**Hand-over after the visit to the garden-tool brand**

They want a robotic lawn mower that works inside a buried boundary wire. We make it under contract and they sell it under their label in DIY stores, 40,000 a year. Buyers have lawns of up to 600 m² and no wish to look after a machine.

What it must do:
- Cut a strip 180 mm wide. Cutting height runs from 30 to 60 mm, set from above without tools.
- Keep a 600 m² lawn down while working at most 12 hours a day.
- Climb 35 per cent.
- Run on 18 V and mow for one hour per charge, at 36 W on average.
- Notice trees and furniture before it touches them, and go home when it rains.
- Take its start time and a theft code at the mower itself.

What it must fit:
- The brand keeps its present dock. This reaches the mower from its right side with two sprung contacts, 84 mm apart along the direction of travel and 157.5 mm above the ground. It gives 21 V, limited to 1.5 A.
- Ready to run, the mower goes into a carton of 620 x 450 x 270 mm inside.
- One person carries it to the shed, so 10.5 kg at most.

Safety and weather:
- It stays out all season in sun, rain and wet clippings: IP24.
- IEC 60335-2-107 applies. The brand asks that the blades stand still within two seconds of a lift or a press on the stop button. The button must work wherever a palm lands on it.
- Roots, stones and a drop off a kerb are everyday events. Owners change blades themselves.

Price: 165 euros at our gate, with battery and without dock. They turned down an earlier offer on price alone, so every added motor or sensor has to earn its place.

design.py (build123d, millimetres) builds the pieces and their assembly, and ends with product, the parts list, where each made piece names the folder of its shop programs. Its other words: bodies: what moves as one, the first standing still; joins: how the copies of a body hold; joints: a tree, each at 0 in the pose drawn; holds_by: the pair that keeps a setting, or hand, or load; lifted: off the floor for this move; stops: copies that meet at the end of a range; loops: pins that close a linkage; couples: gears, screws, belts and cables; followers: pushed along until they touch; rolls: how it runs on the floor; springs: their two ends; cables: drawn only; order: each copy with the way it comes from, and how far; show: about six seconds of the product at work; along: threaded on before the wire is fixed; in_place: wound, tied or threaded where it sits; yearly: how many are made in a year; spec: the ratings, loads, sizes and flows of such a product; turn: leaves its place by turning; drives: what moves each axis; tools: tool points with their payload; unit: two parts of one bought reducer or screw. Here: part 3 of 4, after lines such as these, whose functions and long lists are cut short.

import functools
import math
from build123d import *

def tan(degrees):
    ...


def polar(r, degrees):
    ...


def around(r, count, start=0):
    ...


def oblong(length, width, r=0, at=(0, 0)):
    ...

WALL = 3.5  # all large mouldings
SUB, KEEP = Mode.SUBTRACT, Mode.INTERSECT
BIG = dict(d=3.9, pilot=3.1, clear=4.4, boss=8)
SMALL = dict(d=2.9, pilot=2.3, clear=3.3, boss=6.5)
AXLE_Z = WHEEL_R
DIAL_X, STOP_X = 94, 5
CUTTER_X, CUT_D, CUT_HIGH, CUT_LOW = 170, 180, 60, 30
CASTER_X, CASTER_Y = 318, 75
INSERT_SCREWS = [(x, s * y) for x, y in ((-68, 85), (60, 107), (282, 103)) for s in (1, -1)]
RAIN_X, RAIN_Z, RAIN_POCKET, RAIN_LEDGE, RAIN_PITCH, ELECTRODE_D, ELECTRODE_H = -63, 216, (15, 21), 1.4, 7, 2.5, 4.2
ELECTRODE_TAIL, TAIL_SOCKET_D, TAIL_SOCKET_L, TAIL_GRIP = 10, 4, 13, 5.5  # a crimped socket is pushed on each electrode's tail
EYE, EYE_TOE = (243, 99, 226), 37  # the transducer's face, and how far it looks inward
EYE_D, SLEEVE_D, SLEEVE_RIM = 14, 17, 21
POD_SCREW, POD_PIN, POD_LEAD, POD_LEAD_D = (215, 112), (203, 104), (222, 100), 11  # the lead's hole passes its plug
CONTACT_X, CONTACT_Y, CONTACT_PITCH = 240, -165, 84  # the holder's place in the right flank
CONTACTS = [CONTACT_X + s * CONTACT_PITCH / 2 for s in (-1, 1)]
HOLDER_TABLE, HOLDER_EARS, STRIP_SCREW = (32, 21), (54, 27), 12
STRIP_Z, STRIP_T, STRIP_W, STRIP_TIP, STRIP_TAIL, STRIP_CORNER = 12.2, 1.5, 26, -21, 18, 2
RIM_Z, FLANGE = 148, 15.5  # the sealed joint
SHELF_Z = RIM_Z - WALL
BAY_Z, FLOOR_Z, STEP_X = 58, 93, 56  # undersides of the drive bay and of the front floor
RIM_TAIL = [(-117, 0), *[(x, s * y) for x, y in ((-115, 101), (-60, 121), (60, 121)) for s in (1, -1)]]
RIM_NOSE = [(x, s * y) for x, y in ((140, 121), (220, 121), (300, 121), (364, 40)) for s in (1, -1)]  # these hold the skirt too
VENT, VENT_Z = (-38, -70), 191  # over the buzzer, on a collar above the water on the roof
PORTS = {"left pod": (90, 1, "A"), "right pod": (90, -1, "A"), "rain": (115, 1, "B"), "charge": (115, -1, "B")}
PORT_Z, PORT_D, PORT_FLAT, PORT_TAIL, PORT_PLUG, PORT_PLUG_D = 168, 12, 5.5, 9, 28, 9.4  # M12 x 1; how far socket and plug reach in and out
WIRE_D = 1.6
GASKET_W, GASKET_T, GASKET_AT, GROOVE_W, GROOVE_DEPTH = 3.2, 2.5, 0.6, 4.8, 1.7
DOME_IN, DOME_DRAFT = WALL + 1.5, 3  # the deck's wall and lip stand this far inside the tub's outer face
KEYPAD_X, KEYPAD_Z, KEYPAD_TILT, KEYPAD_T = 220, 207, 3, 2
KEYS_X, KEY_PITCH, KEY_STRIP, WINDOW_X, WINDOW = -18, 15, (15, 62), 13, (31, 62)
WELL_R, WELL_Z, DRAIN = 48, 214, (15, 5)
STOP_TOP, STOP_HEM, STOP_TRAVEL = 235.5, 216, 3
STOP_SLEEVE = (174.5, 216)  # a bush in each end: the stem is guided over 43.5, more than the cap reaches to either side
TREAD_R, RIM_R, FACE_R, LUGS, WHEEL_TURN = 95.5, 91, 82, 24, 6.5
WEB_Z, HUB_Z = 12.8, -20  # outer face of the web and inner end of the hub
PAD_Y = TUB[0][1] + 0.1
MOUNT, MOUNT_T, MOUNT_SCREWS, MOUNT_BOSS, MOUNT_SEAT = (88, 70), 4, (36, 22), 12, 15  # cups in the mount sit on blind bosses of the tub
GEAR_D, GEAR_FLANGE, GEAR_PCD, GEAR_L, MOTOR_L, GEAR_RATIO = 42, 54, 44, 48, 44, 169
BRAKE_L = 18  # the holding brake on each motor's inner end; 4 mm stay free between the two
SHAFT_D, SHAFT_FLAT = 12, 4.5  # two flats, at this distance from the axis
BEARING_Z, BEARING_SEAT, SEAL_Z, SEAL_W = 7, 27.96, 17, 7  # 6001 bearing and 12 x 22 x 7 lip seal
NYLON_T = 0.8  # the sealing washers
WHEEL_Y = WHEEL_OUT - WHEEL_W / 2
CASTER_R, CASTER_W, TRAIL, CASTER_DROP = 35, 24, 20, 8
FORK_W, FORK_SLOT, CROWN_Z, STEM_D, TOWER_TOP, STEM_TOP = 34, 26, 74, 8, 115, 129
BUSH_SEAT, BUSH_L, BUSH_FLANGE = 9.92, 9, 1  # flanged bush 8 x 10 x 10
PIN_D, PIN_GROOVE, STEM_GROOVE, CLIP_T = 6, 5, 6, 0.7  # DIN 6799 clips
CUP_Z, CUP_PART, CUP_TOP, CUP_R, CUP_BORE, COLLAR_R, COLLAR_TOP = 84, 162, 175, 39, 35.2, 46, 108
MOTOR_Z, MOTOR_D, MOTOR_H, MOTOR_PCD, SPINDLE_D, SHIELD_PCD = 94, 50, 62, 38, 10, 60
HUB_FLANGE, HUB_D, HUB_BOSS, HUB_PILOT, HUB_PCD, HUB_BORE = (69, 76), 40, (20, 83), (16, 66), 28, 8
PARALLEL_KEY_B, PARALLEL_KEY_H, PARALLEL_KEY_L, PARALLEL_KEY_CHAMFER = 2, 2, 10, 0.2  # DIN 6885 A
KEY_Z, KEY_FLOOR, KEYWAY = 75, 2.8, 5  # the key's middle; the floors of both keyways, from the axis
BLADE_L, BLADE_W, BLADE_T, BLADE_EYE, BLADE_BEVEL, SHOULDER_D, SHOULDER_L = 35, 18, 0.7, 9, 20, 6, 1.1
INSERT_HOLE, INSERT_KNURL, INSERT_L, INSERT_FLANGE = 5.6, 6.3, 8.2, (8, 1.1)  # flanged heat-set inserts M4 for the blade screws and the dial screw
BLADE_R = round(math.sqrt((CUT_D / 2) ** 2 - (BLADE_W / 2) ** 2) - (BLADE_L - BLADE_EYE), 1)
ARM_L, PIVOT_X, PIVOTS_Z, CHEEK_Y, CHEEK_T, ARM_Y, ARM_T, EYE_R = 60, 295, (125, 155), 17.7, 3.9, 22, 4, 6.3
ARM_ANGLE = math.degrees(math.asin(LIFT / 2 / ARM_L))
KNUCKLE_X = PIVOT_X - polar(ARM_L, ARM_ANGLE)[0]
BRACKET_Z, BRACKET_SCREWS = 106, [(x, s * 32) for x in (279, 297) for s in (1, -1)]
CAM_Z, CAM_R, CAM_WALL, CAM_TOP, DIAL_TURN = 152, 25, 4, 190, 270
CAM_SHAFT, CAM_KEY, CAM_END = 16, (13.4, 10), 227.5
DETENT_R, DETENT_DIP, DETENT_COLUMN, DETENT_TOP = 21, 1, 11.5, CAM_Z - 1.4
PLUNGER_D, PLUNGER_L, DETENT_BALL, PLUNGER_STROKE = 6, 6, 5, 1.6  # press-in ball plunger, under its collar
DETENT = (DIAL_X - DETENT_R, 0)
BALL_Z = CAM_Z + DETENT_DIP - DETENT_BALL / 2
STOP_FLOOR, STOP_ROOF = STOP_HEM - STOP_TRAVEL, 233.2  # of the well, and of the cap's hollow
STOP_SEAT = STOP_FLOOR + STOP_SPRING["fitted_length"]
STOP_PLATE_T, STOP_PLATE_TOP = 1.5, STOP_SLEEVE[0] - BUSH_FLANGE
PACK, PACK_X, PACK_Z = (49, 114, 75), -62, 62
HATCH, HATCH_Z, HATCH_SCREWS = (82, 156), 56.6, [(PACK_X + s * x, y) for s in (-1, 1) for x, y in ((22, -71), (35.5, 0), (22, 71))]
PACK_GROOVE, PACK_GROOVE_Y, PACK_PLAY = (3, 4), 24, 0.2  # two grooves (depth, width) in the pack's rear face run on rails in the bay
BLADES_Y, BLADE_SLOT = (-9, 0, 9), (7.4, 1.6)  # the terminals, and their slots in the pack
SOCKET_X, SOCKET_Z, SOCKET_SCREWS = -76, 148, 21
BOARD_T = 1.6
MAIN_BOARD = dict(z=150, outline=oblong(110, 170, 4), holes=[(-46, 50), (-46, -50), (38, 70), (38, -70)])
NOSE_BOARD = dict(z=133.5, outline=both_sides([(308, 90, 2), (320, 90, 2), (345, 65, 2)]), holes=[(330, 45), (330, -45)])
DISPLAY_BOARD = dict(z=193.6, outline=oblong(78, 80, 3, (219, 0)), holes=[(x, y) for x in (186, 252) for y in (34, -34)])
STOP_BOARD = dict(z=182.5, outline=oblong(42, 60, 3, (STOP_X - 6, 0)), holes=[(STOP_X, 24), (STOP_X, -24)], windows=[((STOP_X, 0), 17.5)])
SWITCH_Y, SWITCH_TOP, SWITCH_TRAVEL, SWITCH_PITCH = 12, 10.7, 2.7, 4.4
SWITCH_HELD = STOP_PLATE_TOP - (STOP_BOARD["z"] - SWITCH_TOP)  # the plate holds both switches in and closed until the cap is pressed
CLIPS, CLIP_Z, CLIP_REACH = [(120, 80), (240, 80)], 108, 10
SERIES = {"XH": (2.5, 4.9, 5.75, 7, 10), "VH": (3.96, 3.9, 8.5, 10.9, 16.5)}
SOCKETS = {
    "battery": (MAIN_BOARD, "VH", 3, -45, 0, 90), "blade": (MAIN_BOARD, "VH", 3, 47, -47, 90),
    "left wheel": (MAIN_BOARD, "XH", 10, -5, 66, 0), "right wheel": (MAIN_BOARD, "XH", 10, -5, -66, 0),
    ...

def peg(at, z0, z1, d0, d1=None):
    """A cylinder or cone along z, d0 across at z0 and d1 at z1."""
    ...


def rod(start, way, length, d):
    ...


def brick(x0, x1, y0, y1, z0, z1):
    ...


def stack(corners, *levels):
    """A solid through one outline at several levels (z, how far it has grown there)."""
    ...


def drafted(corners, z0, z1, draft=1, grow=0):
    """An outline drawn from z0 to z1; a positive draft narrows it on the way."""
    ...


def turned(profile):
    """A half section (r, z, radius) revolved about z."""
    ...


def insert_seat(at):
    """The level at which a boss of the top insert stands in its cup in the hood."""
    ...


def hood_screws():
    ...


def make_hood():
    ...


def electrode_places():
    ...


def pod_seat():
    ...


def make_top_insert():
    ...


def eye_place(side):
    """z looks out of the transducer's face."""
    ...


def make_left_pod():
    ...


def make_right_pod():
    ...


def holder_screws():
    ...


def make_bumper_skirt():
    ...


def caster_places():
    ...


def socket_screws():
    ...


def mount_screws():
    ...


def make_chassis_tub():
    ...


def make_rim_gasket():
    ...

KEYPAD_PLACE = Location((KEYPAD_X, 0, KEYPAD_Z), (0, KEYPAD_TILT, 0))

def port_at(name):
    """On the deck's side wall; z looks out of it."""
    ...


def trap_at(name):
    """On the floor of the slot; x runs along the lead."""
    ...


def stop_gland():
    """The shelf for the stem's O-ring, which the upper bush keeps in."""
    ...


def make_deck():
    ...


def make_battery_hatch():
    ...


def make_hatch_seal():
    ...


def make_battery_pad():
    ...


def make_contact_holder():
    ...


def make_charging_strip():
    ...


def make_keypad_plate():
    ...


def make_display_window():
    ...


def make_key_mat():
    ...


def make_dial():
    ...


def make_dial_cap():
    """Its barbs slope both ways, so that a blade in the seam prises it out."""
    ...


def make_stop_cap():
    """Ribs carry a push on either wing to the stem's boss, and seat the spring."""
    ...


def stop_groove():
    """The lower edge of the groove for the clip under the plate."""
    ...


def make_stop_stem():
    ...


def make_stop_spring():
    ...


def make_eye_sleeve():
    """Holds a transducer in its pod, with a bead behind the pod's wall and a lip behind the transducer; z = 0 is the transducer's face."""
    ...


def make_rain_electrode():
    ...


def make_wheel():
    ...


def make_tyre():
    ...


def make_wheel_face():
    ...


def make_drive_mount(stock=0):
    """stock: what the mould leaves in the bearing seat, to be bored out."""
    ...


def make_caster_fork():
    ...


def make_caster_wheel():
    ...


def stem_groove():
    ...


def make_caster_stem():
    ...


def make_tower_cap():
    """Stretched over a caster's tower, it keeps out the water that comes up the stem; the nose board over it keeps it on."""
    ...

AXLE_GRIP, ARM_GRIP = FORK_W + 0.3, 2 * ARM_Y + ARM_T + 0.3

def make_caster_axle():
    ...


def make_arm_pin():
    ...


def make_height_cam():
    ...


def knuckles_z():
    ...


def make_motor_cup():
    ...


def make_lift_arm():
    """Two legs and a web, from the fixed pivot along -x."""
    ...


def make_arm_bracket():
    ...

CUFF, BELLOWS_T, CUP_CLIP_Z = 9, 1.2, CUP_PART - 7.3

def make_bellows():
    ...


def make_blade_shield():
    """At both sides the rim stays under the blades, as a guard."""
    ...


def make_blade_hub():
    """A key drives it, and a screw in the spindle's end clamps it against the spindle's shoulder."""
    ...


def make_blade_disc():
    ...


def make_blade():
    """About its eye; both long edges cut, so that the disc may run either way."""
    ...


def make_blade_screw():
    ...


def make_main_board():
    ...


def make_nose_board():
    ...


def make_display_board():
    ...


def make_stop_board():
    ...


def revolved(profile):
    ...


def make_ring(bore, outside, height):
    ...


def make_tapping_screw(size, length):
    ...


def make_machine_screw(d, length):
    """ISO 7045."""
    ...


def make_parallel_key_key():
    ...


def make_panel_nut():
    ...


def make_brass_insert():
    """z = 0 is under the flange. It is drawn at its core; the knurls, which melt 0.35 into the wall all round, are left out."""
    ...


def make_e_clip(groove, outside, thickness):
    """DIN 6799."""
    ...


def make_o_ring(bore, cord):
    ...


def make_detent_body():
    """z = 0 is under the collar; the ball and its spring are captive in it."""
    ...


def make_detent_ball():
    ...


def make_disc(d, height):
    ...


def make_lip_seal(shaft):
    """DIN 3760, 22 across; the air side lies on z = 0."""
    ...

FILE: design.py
def make_bush():
    return revolved([(4, -BUSH_L), (4.5, -BUSH_L), (5, 0.8 - BUSH_L), (5, 0), (7.5, 0), (7.5, BUSH_FLANGE), (4.3, BUSH_FLANGE), (4, BUSH_FLANGE - 0.3)])


def port_nose(grip=0):
    """The plug's nose with its key; its sealing ribs aren't drawn."""
    return [peg((0, 0), 2, 9, 7 + 2 * grip), brick(0, 4.1, -0.7, 0.7, 2, 9)]


def make_port_socket():
    """z = 0 is the wall's outer face, on which the flange squeezes its 14 x 1.5 O-ring by a quarter."""
    r = PORT_D / 2
    with BuildPart() as socket:
        add(turned([(0, -PORT_TAIL), (r - 0.6, -PORT_TAIL), (r, 0.6 - PORT_TAIL), (r, 0), (6.8, 0), (6.8, 1.15), (8.8, 1.15), (8.8, 0), (9.8, 0), (9.8, 3, 0.6), (5.5, 3), (5.5, 9), (0, 9)]))
        add([brick(PORT_FLAT, r, -r, r, -PORT_TAIL, 0), *port_nose()], mode=SUB)
    return socket.part


def make_port_plug():
    r = PORT_PLUG_D / 2
    with BuildPart() as plug:
        add([*port_nose(0.02), turned([(0, 9), (r, 9), (r, PORT_PLUG - 8), (3, PORT_PLUG), (0, PORT_PLUG)])])
    return plug.part


def make_boot_clip(bundle):
    r = bundle / 2
    with BuildPart() as tie:
        add(make_ring(bundle, bundle + 2.6, 4.8))
        add(brick(-4, 4, r + 0.6, r + 5.6, 0, 4.8))
    return tie.part


def make_p_clip():
    """For a 4 mm cable along y; the screw stands at +x."""
    with BuildPart() as clip:
        add([rod((0, -5, 3.2), (0, 1, 0), 10, 6.4), drafted(oblong(CLIP_REACH + 5, 10, at=(CLIP_REACH / 2 + 2.5, 0)), 0, 2.6, 0)])
        add([rod((0, -5, 3.2), (0, 1, 0), 10, 4), peg((CLIP_REACH, 0), 0, 3, 4.4)], mode=SUB)
    return clip.part

def make_ring_terminal():
    with BuildPart() as terminal:
        add([peg((0, 0), 0, 0.75, 5.7), brick(0, 6, -1.4, 1.4, 0, 0.75), rod((5, 0, 2.2), (1, 0, 0), 10, 4.3)])
        add([peg((0, 0), 0, 1, 3.2), rod((9, 0, 2.2), (1, 0, 0), 6, 2.6)], mode=SUB)
    return terminal.part


def make_electrode_socket():
    """z = 0 is the end of the electrode's tail; the wire leaves downward."""
    r, bore, end = TAIL_SOCKET_D / 2, ELECTRODE_D / 2 - 0.04, TAIL_GRIP - TAIL_SOCKET_L
    return revolved([(0, end), (r, end), (r, TAIL_GRIP), (bore + 0.3, TAIL_GRIP), (bore, TAIL_GRIP - 0.5), (bore, 0), (0, 0)])


def gear_motor_end():
    return -GEAR_L - MOTOR_L


def make_gear_motor_case():
    """Flange, ring gear and motor can with its stator and brake; z = 0 is the flange's face, and the lead leaves along +x."""
    r, end = GEAR_D / 2, gear_motor_end()
    with BuildPart() as case:
        add(turned([(0, end - BRAKE_L), (r, end - BRAKE_L, 2), (r, -GEAR_L - 0.5), (r - 0.5, -GEAR_L), (r, 0.5 - GEAR_L), (r, -8), (GEAR_FLANGE / 2, -8), (GEAR_FLANGE / 2, 0), (13.95, 0), (13.95, BEARING_Z - 0.6), (13.4, BEARING_Z),
                    (11.5, BEARING_Z), (11.5, BEARING_Z - 1), (SHAFT_D / 2 + 0.03, BEARING_Z - 1), (SHAFT_D / 2 + 0.03, -10), (17.5, -10), (17.5, 4 - GEAR_L), (2.53, 4 - GEAR_L), (2.53, -GEAR_L - 4),
                    (11.5, -GEAR_L - 4), (11.5, end + 10), (2.53, end + 10), (2.53, end - 3), (14, end - 3), (14, end - 6), (0, end - 6)]))
        add(rod((r - 1, 0, end + 7), (1, 0, 0), 3, 8))
        add([peg(at, 0, -8, 4) for at in around(GEAR_PCD / 2, 4, 45)], mode=SUB)
    return case.part


def shaft_end():
    return WHEEL_Y + WEB_Z - PAD_Y - 0.2


def make_gear_motor_output():
    """The planet carriers and the shaft with its flats and its M5 end."""
    end = shaft_end()
    with BuildPart() as output:
        add(turned([(0, -24), (4, -24), (4, 4.2 - GEAR_L), (17, 4.2 - GEAR_L), (17, -10.2), (SHAFT_D / 2, -10.2), (SHAFT_D / 2, end - 0.9), (SHAFT_D / 2 - 0.9, end), (2.5, end), (2.5, end - 15), (0, end - 15)]))
        add([brick(s * SHAFT_FLAT, s * 10, -10, 10, WHEEL_Y + HUB_Z - PAD_Y, end) for s in (1, -1)], mode=SUB)
    return output.part


def make_gear_motor_rotor():
    """With the brake's disc on its inner end."""
    end = gear_motor_end()
    return revolved([(0, end - 5.8), (13.8, end - 5.8), (13.8, end - 3.2), (2.5, end - 3.2), (2.5, end + 10.2), (11, end + 10.2), (11, -GEAR_L - 4.2), (2.5, -GEAR_L - 4.2), (2.5, 4.2 - GEAR_L), (3.7, 4.2 - GEAR_L), (3.7, 14 - GEAR_L), (0, 14 - GEAR_L)])


BLADE_LEADS = [(-5, -15), (-12, -8)]  # where phases and Hall wires leave the motor


def make_blade_motor_case():
    r, top, bore = MOTOR_D / 2, MOTOR_Z + MOTOR_H, SPINDLE_D / 2 + 0.03
    with BuildPart() as case:
        add(turned([(0, top), (r, top, 2), (r, MOTOR_Z, 1), (10.95, MOTOR_Z), (10.95, MOTOR_Z - 1.5), (bore, MOTOR_Z - 1.5), (bore, MOTOR_Z + 10), (13.5, MOTOR_Z + 10), (13.5, top - 12), (bore, top - 12), (bore, top - 3), (0, top - 3)]))
        add([peg(at, top, top + 2, 7) for at in BLADE_LEADS])
        add([peg(at, MOTOR_Z, MOTOR_Z + 8, 4) for at in around(MOTOR_PCD / 2, 4)], mode=SUB)
    return case.part


KEY_PLACE = Plane((KEY_FLOOR, 0, KEY_Z), x_dir=(0, 0, 1), z_dir=(1, 0, 0)).location


def spindle_end():
    """It stays inside the hub, so that the washer clamps the hub."""
    return HUB_PILOT[1] + 0.5


def make_blade_motor_rotor():
    r, seat, top, end, shoulder = SPINDLE_D / 2, HUB_BORE / 2 - 0.01, MOTOR_Z + MOTOR_H, spindle_end(), HUB_BOSS[1]
    with BuildPart() as rotor:
        add(turned([(0, end + 11), (2, end + 11), (2, end), (seat - 0.6, end), (seat, end + 0.6), (seat, shoulder), (r - 0.2, shoulder), (r, shoulder + 0.6),
                    (r, MOTOR_Z + 10.2), (13, MOTOR_Z + 10.2), (13, top - 12.2), (r, top - 12.2), (r, top - 3.2), (0, top - 3.2)]))
        add(KEY_PLACE * drafted(oblong(PARALLEL_KEY_L, PARALLEL_KEY_B, PARALLEL_KEY_B / 2), 0, r, 0, -0.01), mode=SUB)  # P9, tight on the key
    return rotor.part


def battery_blades():
    top = PACK_Z + PACK[2]
    return [stack(oblong(6, 0.8, at=(SOCKET_X, y)), (top - 9, -0.25), (top - 8, 0), (top, 0)) for y in BLADES_Y]


def make_battery():
    """Its slots are funnelled; the sprung jaws that grip the blades in them aren't drawn."""
    top, (depth, width) = PACK_Z + PACK[2], PACK_GROOVE
    with BuildPart() as pack:
        add(stack(oblong(*PACK[:2], 6, (PACK_X, 0)), (PACK_Z, -2), (PACK_Z + 2, 0), (top - 3, 0), (top, -3)))
        add([stack(oblong(*BLADE_SLOT, at=(SOCKET_X, y)), (top - 10, 0), (top - 1.5, 0), (top, 0.8)) for y in BLADES_Y], mode=SUB)
        add([stack(oblong(2 * depth, width, at=(PACK_X - PACK[0] / 2, s * PACK_GROOVE_Y)), (PACK_Z, 0), (top - 5, 0), (top, 1.5)) for s in (1, -1)], mode=SUB)
        add([drafted(oblong(22, 14, 4, (PACK_X, s * 42)), PACK_Z, PACK_Z + 9) for s in (1, -1)], mode=SUB)  # finger grips
    return pack.part


def make_battery_socket():
    with BuildPart() as socket:
        add([drafted(oblong(10, 28, 1, (SOCKET_X, 0)), PACK_Z + PACK[2], SOCKET_Z, 0), drafted(oblong(10, 2 * SOCKET_SCREWS + 9, 4, (SOCKET_X, 0)), SOCKET_Z, SOCKET_Z + 2, 0), *battery_blades()])
        add([peg(at, SOCKET_Z, SOCKET_Z + 2, SMALL["clear"]) for at in socket_screws()], mode=SUB)
    return socket.part


def connector_outline(series, ways, grow=0):
    pitch, ends, width, _, _ = SERIES[series]
    return oblong((ways - 1) * pitch + ends + 2 * grow, width + 2 * grow)


def plug_body(series, ways, grip=0):
    """The plug's housing, with the rib that keys it."""
    _, _, width, height, top = SERIES[series]
    return [drafted(connector_outline(series, ways, grip - 0.8), 2, top, 0), brick(-0.6, 0.6, 0, width / 2, 2, height)]


def make_socket(series, ways):
    with BuildPart() as socket:
        add(drafted(connector_outline(series, ways), 0, SERIES[series][3], 0))
        add(plug_body(series, ways), mode=SUB)
    return socket.part


def make_plug(series, ways):
    with BuildPart() as plug:
        add([*plug_body(series, ways, 0.02), drafted(connector_outline(series, ways), SERIES[series][4] - 1, SERIES[series][4], 0)])
    return plug.part


def make_switch_case():
    """Stands on z = 0, its plunger over the origin."""
    with BuildPart() as case:
        add([drafted(oblong(13.3, 5.3, at=(1.5, 0)), 0, 7, 0), *[drafted(oblong(0.5, 1.2, at=(1.5 + k * SWITCH_PITCH, 0)), 0, -3.5, 0) for k in (-1, 0, 1)]])
        add(peg((0, 0), 3.6, 8, 2.3), mode=SUB)
    return case.part


def make_switch_plunger():
    return revolved([(0, 6.4), (1.1, 6.4), (1.1, SWITCH_TOP, 0.4), (0, SWITCH_TOP)])


DISPLAY, DIGIT = (19, 50.3, 8), (14.2, 8, 12.7, 1.4)  # 0.56 inch digits: height, width, pitch, stroke


def segments():
    """Four figures of eight and the colon, sunk into the display's face."""
    height, width, pitch, stroke = DIGIT
    dx, dy, bars = (height - stroke) / 2, (width - stroke) / 2, []
    for y in ((k - 1.5) * pitch for k in range(4)):
        bars += [oblong(stroke, width - 2 * stroke - 0.6, at=(x, y)) for x in (-dx, 0, dx)]
        bars += [oblong(dx - 0.8, stroke, at=(x, y + v)) for x in (-dx / 2, dx / 2) for v in (-dy, dy)]
    return [drafted(bar, DISPLAY[2] - 1, DISPLAY[2], 0) for bar in bars] + [peg((x, 0), DISPLAY[2] - 1, DISPLAY[2], stroke) for x in (-3, 3)]


def make_display_lamps():
    with BuildPart() as lamps:
        add([*segments(), drafted(oblong(DISPLAY[0] - 3, DISPLAY[1] - 3), DISPLAY[2] - 2, DISPLAY[2] - 1, 0)])
    return lamps.part


def make_display_case():
    with BuildPart() as case:
        add(drafted(oblong(*DISPLAY[:2]), 0, DISPLAY[2], 0))
        add(make_display_lamps(), mode=SUB)
    return case.part


def make_transducer():
    return revolved([(0, 0), (EYE_D / 2, 0, 0.8), (EYE_D / 2, -9), (0, -9)])


# ---------------------------------------------------------------- Places

SIDES, FLIP = (1, -1), Rot(180, 0, 0)
CUTTER, DIAL, STOP = Pos(CUTTER_X, 0, 0), Pos(DIAL_X, 0, 0), Pos(STOP_X, 0, 0)
KINDS = [("VH", 3), ("XH", 10), ("XH", 8), ("XH", 6), ("XH", 2)]


def on_axle(side, y):
    return Plane((0, side * y, AXLE_Z), x_dir=(1, 0, 0), z_dir=(0, side, 0)).location


def mount_at(side):
    return on_axle(side, PAD_Y)


def wheel_at(side):
    return on_axle(side, WHEEL_Y) * Rot(0, 0, WHEEL_TURN)


def switch_at(side):
    return STOP * Pos(0, side * SWITCH_Y, STOP_BOARD["z"]) * FLIP


def pin_at(x, y, z, grip):
    """A pin across the product, with its head on the right."""
    return Plane((x, y - (grip - 0.3) / 2 - 0.05, z), x_dir=(0, 0, -1), z_dir=(0, 1, 0)).location


def arm_pins():
    return [pin_at(PIVOT_X, 0, z, ARM_GRIP) for z in PIVOTS_Z] + [pin_at(KNUCKLE_X, 0, z, ARM_GRIP) for z in knuckles_z()]


def caster_axles():
    return [pin_at(x - TRAIL, y, CASTER_R, AXLE_GRIP) for x, y in caster_places()]


def blade_at(k):
    return CUTTER * Rot(0, 0, k * 120) * Pos(BLADE_R, 0, CUT_HIGH)


def socket_at(name):
    board, _, _, x, y, turn = SOCKETS[name]
    hanging = board in (DISPLAY_BOARD, STOP_BOARD)
    return Pos(x, y, board["z"] + (0 if hanging else BOARD_T)) * Rot(0, 0, turn) * Rot(180 * hanging, 0, 0)


def sockets_of(kind):
    return [name for name, row in SOCKETS.items() if row[1:3] == kind]


def ports_of(key):
    return [name for name, row in PORTS.items() if row[2] == key]


if __name__ == "__main__":
    big_16, big_13, small_9, small_13 = [make_tapping_screw(size, length) for size, length in ((BIG, 16), (BIG, 13), (SMALL, 9.5), (SMALL, 13))]
    m4_10, m4_16, m5_12 = [make_machine_screw(d, length) for d, length in ((4, 10), (4, 16), (5, 12))]
    pin_clip, stem_clip, bush, p_clip = make_e_clip(PIN_GROOVE, 11, CLIP_T), make_e_clip(STEM_GROOVE, 12, CLIP_T), make_bush(), make_p_clip()
    port_socket, port_ring, port_nut, port_plug = make_port_socket(), make_o_ring(14, 1.5), make_panel_nut(), make_port_plug()
    wheel, tyre, wheel_face, mount, wheel_washer = make_wheel(), make_tyre(), make_wheel_face(), make_drive_mount(), make_ring(5.3, 15, 1)
    motor_case, motor_output, motor_rotor = make_gear_motor_case(), make_gear_motor_output(), make_gear_motor_rotor()
    outer_ring, inner_ring, wheel_seal, mount_ring = make_ring(17.2, 28, 8), make_ring(12, 17.1, 8), make_lip_seal(SHAFT_D), make_o_ring(58, 2.5)
    fork, caster_wheel, stem, caster_axle, magnet = make_caster_fork(), make_caster_wheel(), make_caster_stem(), make_caster_axle(), make_disc(6, 3)
    arm, arm_pin, blade, blade_screw, sealing_washer = make_lift_arm(), make_arm_pin(), make_blade(), make_blade_screw(), make_ring(4.3, 9, NYLON_T)
    brass_insert, tower_cap = make_brass_insert(), make_tower_cap()
    strip, terminal, electrode, electrode_socket = make_charging_strip(), make_ring_terminal(), make_rain_electrode(), make_electrode_socket()
    eye_sleeve, transducer, switch_case, switch_plunger = make_eye_sleeve(), make_transducer(), make_switch_case(), make_switch_plunger()
    sockets, plugs = {kind: make_socket(*kind) for kind in KINDS}, {kind: make_plug(*kind) for kind in KINDS}
    strip_top, display_at = SHELF_Z + STRIP_Z + STRIP_T, Pos(KEYPAD_X + WINDOW_X, 0, DISPLAY_BOARD["z"] + BOARD_T)

    assembly = Compound(children=[
        Pos() * make_chassis_tub(),  # Chassis tub-1
        Pos() * make_bumper_skirt(),  # Bumper skirt-1
        Pos(0, 0, RIM_Z - GROOVE_DEPTH) * make_rim_gasket(),  # Rim gasket-1
        Pos() * make_deck(),  # Deck-1
        *[Pos(*at, RIM_Z + WALL) * big_16 for at in RIM_TAIL + RIM_NOSE],  # Rim screw
        *[port_at(name) * port_socket for name in ports_of("A")],  # A socket
        *[port_at(name) * port_socket for name in ports_of("B")],  # B socket
        *[port_at(name) * Pos(0, 0, 0.575) * port_ring for name in PORTS],  # Socket O-ring
        *[port_at(name) * Pos(0, 0, -polar(WALL, DOME_DRAFT)[0]) * FLIP * port_nut for name in PORTS],  # Socket nut
        *[port_at(name) * port_plug for name in ports_of("A")],  # A plug
        *[port_at(name) * port_plug for name in ports_of("B")],  # B plug
        Pos(*VENT, VENT_Z) * make_disc(12, 0.3),  # Vent membrane-1
        Pos() * make_hood(),  # Hood-1
        *[Pos(*at, z - WALL) * FLIP * big_13 for at, z in hood_screws()],  # Hood screw
        Pos() * make_top_insert(),  # Top insert-1
        *[Pos(*at, insert_seat(at) - 2.5) * FLIP * small_9 for at in INSERT_SCREWS],  # Insert screw
        Pos() * make_left_pod(),  # Left pod-1
        Pos() * make_right_pod(),  # Right pod-1
        *[Pos(POD_SCREW[0], s * POD_SCREW[1], pod_seat()) * FLIP * small_13 for s in SIDES],  # Pod screw
        *[eye_place(s) * eye_sleeve for s in SIDES],  # Eye sleeve
        *[eye_place(s) * transducer for s in SIDES],  # Ultrasonic transducer
        *[Pos(*at, RAIN_Z) * electrode for at in electrode_places()],  # Rain electrode
        *[Pos(*at, RAIN_Z - ELECTRODE_TAIL) * electrode_socket for at in electrode_places()],  # Electrode socket
        Pos(CONTACT_X, CONTACT_Y, SHELF_Z) * make_contact_holder(),  # Contact holder-1
        *[Pos(*at, SHELF_Z + 2.5) * small_9 for at in holder_screws()],  # Holder screw
        *[Pos(x, CONTACT_Y, SHELF_Z + STRIP_Z) * strip for x in CONTACTS],  # Charging strip
        *[Pos(x, CONTACT_Y + STRIP_SCREW, strip_top) * Rot(0, 0, 90) * terminal for x in CONTACTS],  # Ring terminal
        *[Pos(x, CONTACT_Y + STRIP_SCREW, strip_top + 0.75) * small_9 for x in CONTACTS],  # Terminal screw
        *[mount_at(s) * mount for s in SIDES],  # Drive mount
        *[mount_at(s) * Pos(0, 0, 0.95) * mount_ring for s in SIDES],  # Mount O-ring
        *[mount_at(s) * Pos(*at, MOUNT_SEAT) * big_16 for s in SIDES for at in mount_screws()],  # Mount screw
        *[mount_at(s) * Rot(0, 0, -90 * s) * motor_case for s in SIDES],  # Wheel motor case
        *[mount_at(s) * motor_rotor for s in SIDES],  # Wheel motor rotor
        *[mount_at(s) * Rot(0, 0, WHEEL_TURN) * motor_output for s in SIDES],  # Wheel motor output
        *[mount_at(s) * Pos(*at, MOUNT_T) * sealing_washer for s in SIDES for at in around(GEAR_PCD / 2, 4, 45)],  # Wheel motor washer
        *[mount_at(s) * Pos(*at, MOUNT_T + NYLON_T) * m4_10 for s in SIDES for at in around(GEAR_PCD / 2, 4, 45)],  # Wheel motor screw
        *[mount_at(s) * Pos(0, 0, BEARING_Z) * outer_ring for s in SIDES],  # Wheel bearing outer ring
        *[mount_at(s) * Pos(0, 0, BEARING_Z) * inner_ring for s in SIDES],  # Wheel bearing inner ring
        *[mount_at(s) * Pos(0, 0, SEAL_Z + SEAL_W) * FLIP * wheel_seal for s in SIDES],  # Wheel shaft seal
        *[wheel_at(s) * wheel for s in SIDES],  # Wheel
        *[wheel_at(s) * tyre for s in SIDES],  # Tyre
        *[wheel_at(s) * Pos(0, 0, WEB_Z) * wheel_washer for s in SIDES],  # Wheel washer
        *[wheel_at(s) * Pos(0, 0, WEB_Z + 1) * m5_12 for s in SIDES],  # Wheel screw
        *[wheel_at(s) * wheel_face for s in SIDES],  # Wheel face
        *[Pos(*at, TOWER_TOP) * bush for at in caster_places()],  # Caster bush
        *[Pos(*at, FLOOR_Z) * FLIP * bush for at in caster_places()],  # Caster bush
        *[Pos(*at) * fork for at in caster_places()],  # Caster fork
        *[Pos(*at) * stem for at in caster_places()],  # Caster stem
        *[Pos(*at, stem_groove() + 0.02) * stem_clip for at in caster_places()],  # Stem clip
        *[Pos(*at, STEM_TOP - 1.5) * magnet for at in caster_places()],  # Lift magnet
        *[Pos(*at) * tower_cap for at in caster_places()],  # Tower cap
        *[Pos(x - TRAIL, y, CASTER_R) * Rot(90, 0, 0) * caster_wheel for x, y in caster_places()],  # Caster wheel
        *[place * caster_axle for place in caster_axles()],  # Caster axle
        *[place * Pos(0, 0, AXLE_GRIP + 0.02) * pin_clip for place in caster_axles()],  # Axle clip
        DIAL * make_height_cam(),  # Height cam-1
        DIAL * Pos(0, 0, CAM_END - INSERT_FLANGE[1]) * brass_insert,  # Cam insert-1
        Pos(*DETENT, DETENT_TOP) * make_detent_body(),  # Detent body-1
        Pos(*DETENT, BALL_Z) * make_detent_ball(),  # Detent ball-1
        DIAL * Pos(0, 0, WELL_Z + 1.6) * make_o_ring(16, 2),  # Dial O-ring-1
        DIAL * make_dial(),  # Dial-1
        DIAL * Pos(0, 0, CAM_END + 2.5) * m4_10,  # Dial screw-1
        DIAL * make_dial_cap(),  # Dial cap-1
        Pos() * make_arm_bracket(),  # Arm bracket-1
        *[Pos(*at, BRACKET_Z + WALL) * big_13 for at in BRACKET_SCREWS],  # Bracket screw
        *[Pos(PIVOT_X, 0, z) * Rot(0, ARM_ANGLE, 0) * arm for z in PIVOTS_Z],  # Lift arm
        *[place * arm_pin for place in arm_pins()],  # Arm pin
        *[place * Pos(0, 0, ARM_GRIP + 0.02) * pin_clip for place in arm_pins()],  # Arm clip
        CUTTER * make_motor_cup(),  # Motor cup-1
        CUTTER * make_bellows(),  # Bellows-1
        CUTTER * Pos(0, 0, COLLAR_TOP - 7) * make_boot_clip(2 * (COLLAR_R + 1)),  # Collar clip-1
        CUTTER * Pos(0, 0, CUP_CLIP_Z) * make_boot_clip(2 * (CUP_R + 1)),  # Cup clip-1
        CUTTER * make_blade_motor_case(),  # Blade motor case-1
        CUTTER * make_blade_motor_rotor(),  # Blade motor rotor-1
        *[CUTTER * Pos(*at, CUP_Z - NYLON_T) * sealing_washer for at in around(MOTOR_PCD / 2, 4)],  # Sealing washer
        *[CUTTER * Pos(*at, CUP_Z - NYLON_T) * FLIP * m4_16 for at in around(MOTOR_PCD / 2, 4)],  # Blade motor screw
        CUTTER * Pos(0, 0, CUP_Z + 1.5) * make_lip_seal(SPINDLE_D),  # Spindle seal-1
        CUTTER * make_blade_shield(),  # Blade shield-1
        *[CUTTER * Pos(*at, CUP_Z - 2.5) * FLIP * small_9 for at in around(SHIELD_PCD / 2, 4, 45)],  # Shield screw
        CUTTER * make_blade_hub(),  # Blade hub-1
        CUTTER * KEY_PLACE * make_parallel_key_key(),  # Hub key-1
        CUTTER * Pos(0, 0, HUB_PILOT[1] - 1) * make_ring(4.3, 12, 1),  # Hub washer-1
        CUTTER * Pos(0, 0, HUB_PILOT[1] - 1) * FLIP * m4_10,  # Hub screw-1
        CUTTER * make_blade_disc(),  # Blade disc-1
        *[CUTTER * Pos(*at, HUB_FLANGE[0] - WALL) * FLIP * m4_10 for at in around(HUB_PCD / 2, 3, 60)],  # Disc screw
        *[blade_at(k) * Pos(0, 0, 0.02) * blade for k in range(3)],  # Blade
        *[blade_at(k) * blade_screw for k in range(3)],  # Blade screw
        *[blade_at(k) * Pos(0, 0, SHOULDER_L + INSERT_L) * brass_insert for k in range(3)],  # Blade insert
        STOP * make_stop_cap(),  # Stop cap-1
        STOP * make_stop_stem(),  # Stop stem-1
        *[STOP * place * bush for place in (Pos(0, 0, STOP_SLEEVE[1]), Pos(0, 0, STOP_SLEEVE[0]) * FLIP)],  # Stop bush
        STOP * Pos(0, 0, stop_gland() + 0.6) * make_o_ring(8, 1.2),  # Stop O-ring-1
        STOP * Pos(0, 0, STOP_FLOOR) * make_stop_spring(),  # Stop spring-1
        STOP * Pos(0, 0, STOP_PLATE_TOP - STOP_PLATE_T) * make_ring(6.4, 30, STOP_PLATE_T),  # Stop plate-1
        STOP * Pos(0, 0, stop_groove() + 0.03) * pin_clip,  # Stop clip-1
        Pos(0, 0, STOP_BOARD["z"]) * make_stop_board(),  # Stop board-1
        *[switch_at(s) * switch_case for s in SIDES],  # Stop switch case
        *[switch_at(s) * Pos(0, 0, -SWITCH_HELD) * switch_plunger for s in SIDES],  # Stop switch plunger
        KEYPAD_PLACE * make_keypad_plate(),  # Keypad plate-1
        KEYPAD_PLACE * Pos(KEYS_X, 0) * make_key_mat(),  # Key mat-1
        KEYPAD_PLACE * Pos(WINDOW_X, 0) * make_display_window(),  # Display window-1
        Pos(0, 0, DISPLAY_BOARD["z"]) * make_display_board(),  # Display board-1
        display_at * make_display_case(),  # Display case-1
        display_at * make_display_lamps(),  # Display segments-1
        *[Pos(*at, board["z"]) * FLIP * small_9 for board in (DISPLAY_BOARD, STOP_BOARD) for at in board["holes"]],  # Console board screw
        Pos(0, 0, MAIN_BOARD["z"]) * make_main_board(),  # Main board-1
        Pos(0, 0, NOSE_BOARD["z"]) * make_nose_board(),  # Nose board-1
        *[Pos(*at, board["z"] + BOARD_T) * small_9 for board in (MAIN_BOARD, NOSE_BOARD) for at in board["holes"]],  # Board screw
        *[socket_at(name) * sockets["VH", 3] for name in sockets_of(("VH", 3))],  # VH3 socket
        *[socket_at(name) * sockets["XH", 10] for name in sockets_of(("XH", 10))],  # XH10 socket
        *[socket_at(name) * sockets["XH", 8] for name in sockets_of(("XH", 8))],  # XH8 socket
        *[socket_at(name) * sockets["XH", 6] for name in sockets_of(("XH", 6))],  # XH6 socket
        *[socket_at(name) * sockets["XH", 2] for name in sockets_of(("XH", 2))],  # XH2 socket
        *[socket_at(name) * plugs["VH", 3] for name in sockets_of(("VH", 3))],  # VH3 plug
        *[socket_at(name) * plugs["XH", 10] for name in sockets_of(("XH", 10))],  # XH10 plug
        *[socket_at(name) * plugs["XH", 8] for name in sockets_of(("XH", 8))],  # XH8 plug
        *[socket_at(name) * plugs["XH", 6] for name in sockets_of(("XH", 6))],  # XH6 plug
        *[socket_at(name) * plugs["XH", 2] for name in sockets_of(("XH", 2))],  # XH2 plug
        *[Pos(x, y + CLIP_REACH, CLIP_Z) * Rot(0, 0, -90) * p_clip for x, y in CLIPS],  # Cable clip
        *[Pos(*at, CLIP_Z + 2.6) * big_13 for at in CLIPS],  # Clip screw
        Pos() * make_battery_socket(),  # Battery socket-1
        *[Pos(*at, SOCKET_Z + 2) * small_9 for at in socket_screws()],  # Socket screw
        Pos() * make_battery(),  # Battery-1
        Pos(PACK_X, 0, HATCH_Z) * make_battery_hatch(),  # Battery hatch-1
        Pos(PACK_X, 0, HATCH_Z) * make_hatch_seal(),  # Hatch seal-1
        Pos(PACK_X, 0, HATCH_Z) * make_battery_pad(),  # Battery pad-1
        *[Pos(*at, HATCH_Z - 2.6) * FLIP * big_13 for at in HATCH_SCREWS],  # Hatch screw
    ])


# ---------------------------------------------------------------- The product

X, Y, Z = [1, 0, 0], [0, 1, 0], [0, 0, 1]
DOWN, RIGHT = [0, 0, -1], [0, -1, 0]
HANDS = [(1, "left", 1), (2, "right", -1)]  # copy number, name, side
BLACK, DULL, YELLOW = "#262628 plastic", "#1e1e20 plastic", "#fdb913 plastic"


def made(name, material, finish, **more):
    return {name: {"folder": name.lower().replace(" ", "_"), "material": material, "finish": finish, **more}}


def bought(what, *names, **more):
    return {name: {"bought": what, **more} for name in names}


def tapped(d, pitch, places, z0, z1):
    return [{"male": False, "d": d, "pitch": pitch, "from": [*at, z0], "to": [*at, z1]} for at in places]


def copies(name, *numbers):
    """One number: the copies 1 to n. Two: from the first to the second."""
    first, last = numbers if len(numbers) == 2 else (1, *numbers)
    return [f"{name}-{k}" for k in range(first, last + 1)]


def each(k, *names):
    return [f"{name}-{k}" for name in names]


def put(names, way, travel):
    return {"put": [names] if isinstance(names, str) else names, "from": list(way), "travel": travel}


def group(name, first, *steps):
    return {"group": name, "steps": [{"put": [first]}, *steps]}


def hinge(name, on, moves, at, axis, **more):
    return {"name": name, "type": "hinge", "on": on, "moves": moves, "at": list(at), "axis": axis, **more}


def connector(name, part):
    kind = SOCKETS[name][1:3]
    return f"{kind[0]}{kind[1]} {part}-{sockets_of(kind).index(name) + 1}"


def connectors(board, part):
    return [connector(name, part) for name, row in SOCKETS.items() if row[0] is board]


def plug_end(name, level, aside=0):
    """A plug's back, and the corner at this level where its cable turns."""
    x, y, z = (socket_at(name) * Pos(aside, 0, SERIES[SOCKETS[name][1]][4])).position
    return [(x, y, z), (x, y, level)]


def cable(d, corners, finish="black rubber", ends_on="frame"):
    """A cable along straight runs, bent round each corner at a little over three diameters."""
    points = [Vector(c) for c in corners]
    ways = [(b - a).normalized() for a, b in zip(points, points[1:])]
    through = [(points[0], ways[0])]
    for p, u, v in zip(points[1:], ways, ways[1:]):
        back = 3.15 * d * tan(u.get_angle(v) / 2)
        through += [(p - u * back, u), (p + v * back, v)]
    through.append((points[-1], ways[-1]))
    through = [a for a, b in zip(through, through[1:]) if (a[0] - b[0]).length > 1 or a is through[0]] + through[-1:]
    bodies = ["frame"] * (len(through) - 3) + [ends_on] * 3
    return {"d": d, "finish": finish, "through": [[body, [round(v, 2) for v in p], [round(v, 3) for v in way]] for body, (p, way) in zip(bodies[-len(through):], through)]}


def port(name, part):
    key = PORTS[name][2]
    return f"{key} {part}-{ports_of(key).index(name) + 1}"


def along_port(name, up, *depths):
    """Places on a wire that runs along a sealed socket's axis, a little above or under it."""
    return [tuple((port_at(name) * Pos(0, 0, depth)).position + (0, 0, up)) for depth in depths]


def pigtail(name, turn_x, lane, k=None, finish="black rubber"):
    """From the main board to a sealed socket, with a loop so that the deck can be lifted. k: which of two wires."""
    up = 0 if k is None else 2 * k - 1
    corner, end = along_port(name, up, -lane, -PORT_TAIL)
    start, level = plug_end(name, corner[2] + 1, -1.25 * up)
    return cable(WIRE_D, [start, level, (turn_x, level[1], level[2]), (turn_x, *corner[1:]), corner, end], finish)


def wheel_cable(name, side):
    y, x = side * (PAD_Y + gear_motor_end() + 7), SOCKETS["left wheel"][3]
    return cable(4, [*plug_end(f"{name} wheel", 176), (x, side * 93, 176), (x, side * 93, 140), (0, y, 140), (0, y, AXLE_Z + GEAR_D / 2 + 2)])


def blade_cable(d, name, level, y, lead):
    top = (CUTTER_X + lead[0], lead[1])
    return cable(d, [*plug_end(name, level), (80, y, level), (135, y, level), (*top, level), (*top, MOTOR_Z + MOTOR_H + 2)], ends_on="carrier")


def through_trap(name, before, after, layer=0):
    """Two places on a lead that lies in a trap, on the floor or on another lead."""
    return [tuple((trap_at(name) * Pos(x, 0, (layer + 0.5) * WIRE_D)).position) for x in (-before, after)]

def pod_cable(name, side):
    back = [tuple((eye_place(side) * Pos(0, 0, z)).position) for z in (-17, -9)]
    lead, (start, corner) = (POD_LEAD[0], side * POD_LEAD[1]), along_port(f"{name} pod", 0, PORT_PLUG, PORT_PLUG + 13)
    loop = [(x, side * y, z) for x, y, z in ((255, 88, 174), (255, POD_LEAD[1], 175))]  # so that it is plugged under the raised hood
    return cable(WIRE_D, [start, corner, *through_trap(f"{name} pod", 12, 12), *loop, (*lead, 179), (*lead, 221), *back])


def contact_cable(k, x):
    z, y = SHELF_Z + STRIP_Z + STRIP_T + 2.2, CONTACT_Y + STRIP_SCREW + 12
    run, (start, corner) = y + 10 + 3 * k, along_port("charge", 2 * k - 1, PORT_PLUG, PORT_PLUG + 9)
    return cable(WIRE_D, [start, corner, (130, *corner[1:]), (130, run, corner[2]), (175, run, z), (x, run, z), (x, y, z)], ("red", "black")[k] + " rubber")


def rain_cable(k, at):
    start, corner = along_port("rain", 2 * k - 1, PORT_PLUG, PORT_PLUG + 9 - 2 * k)
    _, (x, y, z) = through_trap("rain rear", 0, 55, 1 - k)
    loop = [(x, y, z), (x, at[1], z)]  # so that it is plugged under the raised hood
    return cable(WIRE_D, [start, corner, (*corner[:2], z), (corner[0], y, z), *loop, (*at, z), (*at, RAIN_Z - ELECTRODE_TAIL + TAIL_GRIP - TAIL_SOCKET_L)])


def stop_cable(aside):
    start, end = plug_end("to stop", 167, aside), plug_end("stop", 167, aside)
    loop = [(x + aside, y, 167) for x, y in ((32, start[1][1]), (32, 14 - aside), (-32, 14 - aside), (-32, end[1][1]))]  # so that the deck can be lifted
    return cable(WIRE_D, [*start, *loop, *end[::-1]], "red rubber")


def drive_steps(k, name, side):
    out, inward, four = [0, side, 0], [0, -side, 0], (4 * k - 3, 4 * k)
    return [group(f"{name} drive", f"Drive mount-{k}",
                  put(each(k, "Wheel bearing outer ring", "Wheel bearing inner ring"), inward, 25),
                  put(each(k, "Wheel motor case", "Wheel motor rotor", "Wheel motor output"), inward, 70),
                  put(copies("Wheel motor washer", *four), out, 25), put(copies("Wheel motor screw", *four), out, 20), put(f"Wheel shaft seal-{k}", out, 50), put(f"Mount O-ring-{k}", inward, 118)),
            put(f"@{name} drive", out, 133), put(copies("Mount screw", *four), out, 25)]


def caster_steps(k, name, side):
    return [group(f"{name} caster", f"Caster fork-{k}", put(f"Caster stem-{k}", DOWN, 110), put(f"Caster wheel-{k}", DOWN, 50), put(f"Caster axle-{k}", RIGHT, 45), put(f"Axle clip-{k}", Z, 12)),
            put(f"@{name} caster", DOWN, 45), put(f"Stem clip-{k}", [-1, 0, 0], 14)]


def pod_steps(k, name, side):
    look = [*polar(1, -side * EYE_TOE), 0]
    return [group(f"{name} pod", f"{name.title()} pod-1", put(f"Eye sleeve-{k}", look, 15), put(f"Ultrasonic transducer-{k}", look, 15))]


def port_steps(k, name):
    out = (port_at(name) * Pos(0, 0, 1)).position - port_at(name).position
    return [group(f"{name} socket", port(name, "socket"), put(f"Socket O-ring-{k}", -out, 15)), put(f"@{name} socket", out, 25), put(f"Socket nut-{k}", -out, 12)]


def plug_step(name):
    return put(port(name, "plug"), (port_at(name) * Pos(0, 0, 1)).position - port_at(name).position, 12)


def wheel_steps(k, name, side):
    out = [0, side, 0]
    return [group(f"{name} wheel", f"Wheel-{k}", {"put": [f"Tyre-{k}"], "in_place": "poured"}),  # injected round the wheel
            put(f"@{name} wheel", out, 70), put(f"Wheel washer-{k}", out, 15), put(f"Wheel screw-{k}", out, 25), put(f"Wheel face-{k}", out, 30)]


def for_both(steps):
    return [step for hand in HANDS for step in steps(*hand)]


GEAR_MOTOR = f"brushless planetary gear motor 42 mm, 18 V 10 W, {GEAR_RATIO}:1, 30 rpm, 2.5 N m, Hall sensors, spring-applied holding brake 0.025 N m on the rotor"
BLADE_MOTOR = "brushless motor 50 mm, 18 V 45 W, 2800 rpm, 0.15 N m, two 6000 bearings, keyed shaft with M4 end, Hall sensors, thermistor"
SWITCH = "sealed long-stroke miniature switch 13.3 x 5.3 x 7, pin plunger, 2.7 mm travel, 0.1 A, for boards"
PLUNGER = f"ball plunger {PLUNGER_D} x {PLUNGER_L + 1}, press-in with collar, stainless, stroke {PLUNGER_STROKE}, 6 to 12 N"
LED_DISPLAY = "four-digit LED display 0.56 inch, red, common cathode"
DECK_LEADS = [*PORTS, "to display", "to stop"]
BOARDS = {"Main board-1": MAIN_BOARD, "Nose board-1": NOSE_BOARD, "Display board-1": DISPLAY_BOARD, "Stop board-1": STOP_BOARD}

product = {
    "name": "Robotic lawn mower, 180 mm cut",
    "yearly": 40000,
    "pieces": {
        **made("Chassis tub", "PP-GF30", DULL), **made("Bumper skirt", "ASA", BLACK), **made("Deck", "ASA", BLACK), **made("Rim gasket", "foam", "black foam"),
        **made("Hood", "ASA", BLACK), **made("Top insert", "ASA", BLACK), **made("Left pod", "ASA", BLACK), **made("Right pod", "ASA", BLACK),
        **made("Eye sleeve", "silicone", "#4a4a4c rubber"), **made("Rain electrode", "stainless steel 304", "stainless steel"),
        **made("Contact holder", "PA6-GF30", BLACK), **made("Charging strip", "brass C260", "nickel"),
        **made("Drive mount", "PA6-GF30", DULL), **made("Wheel", "PP-GF30", DULL), **made("Tyre", "TPE", "black rubber"), **made("Wheel face", "PP", YELLOW),
        **made("Caster fork", "PA6-GF30", DULL), **made("Caster wheel", "PP-GF30", DULL), **made("Caster stem", "stainless steel 304", "stainless steel"), **made("Caster axle", "stainless steel 304", "stainless steel"),
        **made("Tower cap", "rubber EPDM", "black rubber"), **made("Height cam", "acetal (POM)", "white plastic"), **made("Dial", "ASA", YELLOW), **made("Dial cap", "ASA", YELLOW),
        **made("Arm bracket", "PA6-GF30", DULL), **made("Lift arm", "PA6-GF30", DULL), **made("Arm pin", "stainless steel 304", "stainless steel"),
        **made("Motor cup", "PP-GF30", DULL), **made("Bellows", "rubber EPDM", "black rubber"), **made("Blade shield", "PP-GF30", DULL), **made("Blade disc", "PA6-GF30", DULL),
        **made("Blade hub", "aluminium 6061-T6", "aluminium"), **made("Blade", "stainless steel 420", "stainless steel"), **made("Blade screw", "stainless steel 304", "stainless steel"),
        **made("Stop cap", "ASA", "#f0393c plastic"), **made("Stop stem", "stainless steel 304", "stainless steel"), **made("Stop spring", "stainless steel 304", "stainless steel"),
        **made("Keypad plate", "PC", "#5c5c5e plastic"), **made("Key mat", "silicone", "black rubber"), **made("Display window", "PC", "clear"),
        **made("Battery hatch", "PA6-GF30", DULL), **made("Hatch seal", "foam", "black foam"), **made("Battery pad", "foam", "black foam"),
        **made("Main board", "FR4", "green"), **made("Nose board", "FR4", "green"), **made("Display board", "FR4", "black"), **made("Stop board", "FR4", "green"),
        **bought("TAPPING 3.9x16", "Rim screw", "Mount screw"),
        **bought("TAPPING 3.9x13", "Hood screw", "Bracket screw", "Clip screw", "Hatch screw"),
        **bought("TAPPING 2.9x9.5", "Insert screw", "Holder screw", "Terminal screw", "Shield screw", "Console board screw", "Board screw", "Socket screw"),
        **bought("TAPPING 2.9x13", "Pod screw"),
        # Motor, dial, wheel and blade screws carry a thread-locking patch too, which their names leave out
        **bought("ISO7045 M4x16", "Blade motor screw"), **bought("ISO7045 M4x10", "Wheel motor screw", "Dial screw"), **bought("ISO7045 M5x12", "Wheel screw"),
        **bought("pan head screw M4 x 10 to ISO 7045, stainless A2, with thread-locking patch", "Hub screw", "Disc screw", material="stainless steel", finish="stainless steel", grams=1.7,
                 threads=[{"male": True, "d": 4, "pitch": 0.7, "from": [0, 0, 0], "to": [0, 0, -10]}]),
        **bought(f"flanged heat-set insert M4 x {INSERT_L}, brass, knurl {INSERT_KNURL} for a {INSERT_HOLE} hole", "Blade insert", "Cam insert", material="brass", finish="brass", grams=1.3,
                 threads=tapped(4, 0.7, [(0, 0)], INSERT_FLANGE[1], -INSERT_L)),
        **bought("parallel key DIN6885 A 2 x 2 x 10, steel C45", "Hub key", material="steel C45", finish="bright steel", grams=0.3),
        **bought(PLUNGER, "Detent body", material="stainless steel", finish="stainless steel", grams=0.7), **bought(PLUNGER, "Detent ball", material="hardened stainless steel", finish="stainless steel", grams=0.5),
        **bought("NYLON M4", "Wheel motor washer", "Sealing washer"),
        **bought("DIN6799 5", "Axle clip", "Arm clip", "Stop clip"), **bought("DIN6799 6", "Stem clip"), **bought("MAGNET 6x3", "Lift magnet"),
        **bought("BEARING 6001", "Wheel bearing outer ring", "Wheel bearing inner ring"),
        **bought("ORING 58x2.5", "Mount O-ring"), **bought("ORING 16x2", "Dial O-ring"), **bought("ORING 14x1.5", "Socket O-ring"), **bought("ORING 8x1.2", "Stop O-ring"),
        **bought("large or penny washer ISO7093 M5, 15 x 1, zinc steel", "Wheel washer", material="mild steel", finish="zinc steel", grams=1.2),
        **bought("large or penny washer ISO7093 M4, 12 x 1, zinc steel", "Hub washer", material="mild steel", finish="zinc steel", grams=0.77),
        **bought("large or penny washer M6, 30 x 1.5, zinc steel", "Stop plate", material="mild steel", finish="zinc steel", grams=7.94),
        **bought("rotary shaft seal 12 x 22 x 7, type A, nbr", "Wheel shaft seal", material="rubber", finish="black rubber", grams=4.1),
        **bought("rotary shaft seal 10 x 22 x 7, type A, nbr", "Spindle seal", material="rubber", finish="black rubber", grams=4.6),
        **bought("flanged plain bush 8 x 10 x 10, flange 15, plastic", "Caster bush", "Stop bush", material="filled pa6 with solid lubricant", finish="dark grey plastic", grams=0.55),
        **{f"{key} socket": {"bought": f"sealed panel socket M12, 2 poles, key {key}, 125 V, 4 A, IP67, with leads", "material": "pa66", "finish": "black plastic", "grams": 4,
                             "threads": [{"male": True, "d": PORT_D, "pitch": 1, "from": [0, 0, -1], "to": [0, 0, -PORT_TAIL]}]} for key in "AB"},
        **{f"{key} plug": {"bought": f"sealed push-in plug, 2 poles, key {key}, 125 V, 4 A, IP67, moulded on its lead", "material": "pa66", "finish": "black plastic", "grams": 3} for key in "AB"},
        **bought("thin panel nut M12x1, hexagon 14, 2 thick, brass", "Socket nut", material="brass", finish="nickel", grams=1.1, threads=tapped(PORT_D, 1, [(0, 0)], 0, 2)),
        **bought("self-adhesive vent membrane, 12 mm, passes air and sound", "Vent membrane", material="polyester fleece", finish="white plastic", grams=0.05),
        **bought("nylon ratchet boot clip, 4.8 wide", "Collar clip", "Cup clip", material="pa66", finish="natural white nylon", grams=2.5, flexible=True),
        **bought("nylon P-clip 4 mm, 10 wide, M4, black", "Cable clip", material="pa6", finish="black plastic", grams=0.55, flexible=True),
        **bought("tinned cable lug for M3, 0.5 to 1.5 mm2", "Ring terminal", material="copper, tinned", finish="tin", grams=0.5),
        **bought(f"insulated push-on crimp socket for a {ELECTRODE_D} mm round pin, tinned bronze, 0.25 to 0.5 mm2", "Electrode socket", material="phosphor bronze, tinned", finish="black plastic", grams=0.4),
        **bought(GEAR_MOTOR, "Wheel motor case", material="steel", finish="steel", grams=550, threads=tapped(4, 0.7, around(GEAR_PCD / 2, 4, 45), 0, -8)),
        **bought(GEAR_MOTOR, "Wheel motor output", material="steel", finish="steel", grams=170, threads=tapped(5, 0.8, [(0, 0)], shaft_end(), shaft_end() - 15)),
        **bought(GEAR_MOTOR, "Wheel motor rotor", material="steel", finish="steel", grams=90),
        **bought(BLADE_MOTOR, "Blade motor case", material="steel", finish="steel", grams=370, threads=tapped(4, 0.7, around(MOTOR_PCD / 2, 4), MOTOR_Z, MOTOR_Z + 8)),
        **bought(BLADE_MOTOR, "Blade motor rotor", material="steel", finish="steel", grams=150, threads=tapped(4, 0.7, [(0, 0)], spindle_end(), spindle_end() + 11)),
        **bought("lithium-ion battery pack 20 V max, 3.0 Ah, five 18650 cells, with protection board and thermistor", "Battery", material="ABS", finish="dark grey plastic", grams=390),
        **bought("three-blade battery terminal block, 20 A", "Battery socket", material="pa6", finish="black plastic", grams=8),
        **bought("waterproof ultrasonic transducer 14 mm, 58 kHz", "Ultrasonic transducer", material="aluminium", finish="#8e8e92 paint", grams=3),
        **bought(SWITCH, "Stop switch case", material="pbt", finish="black plastic", grams=0.5), **bought(SWITCH, "Stop switch plunger", material="pbt", finish="red plastic", grams=0.01),
        **bought(LED_DISPLAY, "Display case", material="pbt", finish="black plastic", grams=7), **bought(LED_DISPLAY, "Display segments", material="epoxy", finish="#ff2028 plastic", grams=1),
        **{f"{s}{n} {part}": {"bought": f"JST {s} connector {part}, {n} ways, keyed, {10 if s == 'VH' else 3} A", "material": "pa66", "finish": "white plastic", "grams": round(0.08 * n * SERIES[s][0], 1)}
           for s, n in KINDS for part in ("socket", "plug")},
    },
    "bodies": {
        "frame": ["Chassis tub-1"],
        **{f"{name} wheel": each(k, "Wheel", "Tyre", "Wheel face", "Wheel washer", "Wheel screw", "Wheel motor output", "Wheel bearing inner ring") for k, name, _ in HANDS},
        **{f"{name} rotor": [f"Wheel motor rotor-{k}"] for k, name, _ in HANDS},
        **{f"{name} caster": each(k, "Caster fork", "Caster stem", "Stem clip", "Lift magnet", "Caster axle", "Axle clip") for k, name, _ in HANDS},
        **{f"{name} caster wheel": [f"Caster wheel-{k}"] for k, name, _ in HANDS},
        "dial": each(1, "Height cam", "Cam insert", "Dial", "Dial screw", "Dial cap"), "detent": ["Detent ball-1"],
        "lower arm": ["Lift arm-1"], "upper arm": ["Lift arm-2"],
        "carrier": [*each(1, "Motor cup", "Cup clip", "Blade motor case", "Spindle seal", "Blade shield"), *copies("Sealing washer", 4), *copies("Blade motor screw", 4), *copies("Shield screw", 4), *copies("Arm pin", 3, 4), *copies("Arm clip", 3, 4)],
        "disc": [*each(1, "Blade motor rotor", "Blade hub", "Hub key", "Hub washer", "Hub screw", "Blade disc"), *copies("Disc screw", 3), *copies("Blade screw", 3), *copies("Blade insert", 3)],
        **{f"blade {k}": [f"Blade-{k}"] for k in (1, 2, 3)},
        "stop button": each(1, "Stop cap", "Stop stem", "Stop plate", "Stop clip"),
        **{f"{name} switch": [f"Stop switch plunger-{k}"] for k, name, _ in HANDS},
    },
    "joins": [
        *[[f"{a}-{k}", f"{b}-{k}", how] for k in (1, 2) for a, b, how in (
            ("Tyre", "Wheel", "overmould"), ("Wheel face", "Wheel", "snap"), ("Wheel bearing outer ring", "Drive mount", "press"), ("Wheel bearing inner ring", "Wheel motor output", "press"),
            ("Wheel shaft seal", "Drive mount", "press"), ("Caster stem", "Caster fork", "press"), ("Lift magnet", "Caster stem", "glue"), ("Ultrasonic transducer", "Eye sleeve", "press"),
            ("Electrode socket", "Rain electrode", "press"))],
        *[[f"Eye sleeve-{k}", f"{name.title()} pod-1", "snap"] for k, name, _ in HANDS],
        *[[c, "Chassis tub-1", "press"] for c in copies("Caster bush", 4) + copies("Tower cap", 2) + ["Detent body-1"]], *[[c, "Top insert-1", "press"] for c in copies("Rain electrode", 2)],
        *[[c, "Deck-1", "glue"] for c in each(1, "Vent membrane", "Keypad plate", "Display window")],
        ["Dial cap-1", "Dial-1", "snap"], ["Spindle seal-1", "Motor cup-1", "press"], ["Hub key-1", "Blade motor rotor-1", "press"],
        ["Stop stem-1", "Stop cap-1", "press"], *[[c, "Deck-1", "press"] for c in copies("Stop bush", 2)],
        *[[c, "Blade disc-1", "press"] for c in copies("Blade insert", 3)], ["Cam insert-1", "Height cam-1", "press"],  # pressed in hot, so that the plastic flows into their knurls
        ["Bellows-1", "Chassis tub-1", "press"], ["Collar clip-1", "Bellows-1", "clamp"],  # the cup clip clamps the upper cuff to the motor cup in the same way
        *[[c, "Battery hatch-1", "glue"] for c in each(1, "Hatch seal", "Battery pad")],
        ["Display case-1", "Display board-1", "solder"], *[[c, "Stop board-1", "solder"] for c in copies("Stop switch case", 2)],
        *[[c, name, "solder"] for name, board in BOARDS.items() for c in connectors(board, "socket")],
        *[[connector(name, "plug"), connector(name, "socket"), "press"] for name in SOCKETS],  # held by their locks, and pulled by hand
        *[[port(name, "plug"), port(name, "socket"), "press"] for name in PORTS],
    ],
    "joints": [
        *[hinge(f"{name} wheel", "frame", f"{name} wheel", (0, s * WHEEL_Y, AXLE_Z), Y) for _, name, s in HANDS],
        *[hinge(f"{name} rotor", "frame", f"{name} rotor", (0, s * (PAD_Y - GEAR_L), AXLE_Z), Y) for _, name, s in HANDS],
        *[{"name": f"{name} caster", "type": "turn-slide", "on": "frame", "moves": f"{name} caster", "at": [CASTER_X, s * CASTER_Y, FLOOR_Z], "axis": Z,
           "range": {"slide": [-CASTER_DROP, 0], "turn": [-180, 180]}, "lifted": True, "holds_by": "load"} for _, name, s in HANDS],  # they swivel without end
        *[hinge(f"{name} caster wheel", f"{name} caster", f"{name} caster wheel", (CASTER_X - TRAIL, s * CASTER_Y, CASTER_R), Y) for _, name, s in HANDS],
        hinge("height dial", "frame", "dial", (DIAL_X, 0, CAM_Z), Z, range=[0, DIAL_TURN], holds_by=["Detent ball-1", "Height cam-1"]),
        {"name": "detent", "type": "slide", "on": "frame", "moves": "detent", "at": [*DETENT, BALL_Z], "axis": Z, "range": [-DETENT_DIP - 0.3, 0]},
        hinge("lift", "frame", "lower arm", (PIVOT_X, 0, PIVOTS_Z[0]), Y, range=[-2 * ARM_ANGLE - 0.3, 4]),  # above 0 the cutter has left the cam
        hinge("knuckle", "lower arm", "carrier", (KNUCKLE_X, 0, knuckles_z()[0]), Y),
        hinge("upper arm", "frame", "upper arm", (PIVOT_X, 0, PIVOTS_Z[1]), Y),
        hinge("blade disc", "carrier", "disc", (CUTTER_X, 0, MOTOR_Z), Z),
        *[hinge(f"blade {k + 1}", "disc", f"blade {k + 1}", blade_at(k).position, Z) for k in range(3)],
        {"name": "stop", "type": "slide", "on": "frame", "moves": "stop button", "at": [STOP_X, 0, STOP_SEAT], "axis": Z, "range": [-STOP_TRAVEL, 0]},
        *[{"name": f"{name} switch", "type": "slide", "on": "frame", "moves": f"{name} switch", "at": [STOP_X, s * SWITCH_Y, STOP_PLATE_TOP], "axis": Z,
           "range": [-SWITCH_HELD, SWITCH_TRAVEL - SWITCH_HELD]} for _, name, s in HANDS],
    ],
    "loops": [{"between": ["upper arm", "carrier"], "at": [KNUCKLE_X, 0, knuckles_z()[1]], "axis": Y}],
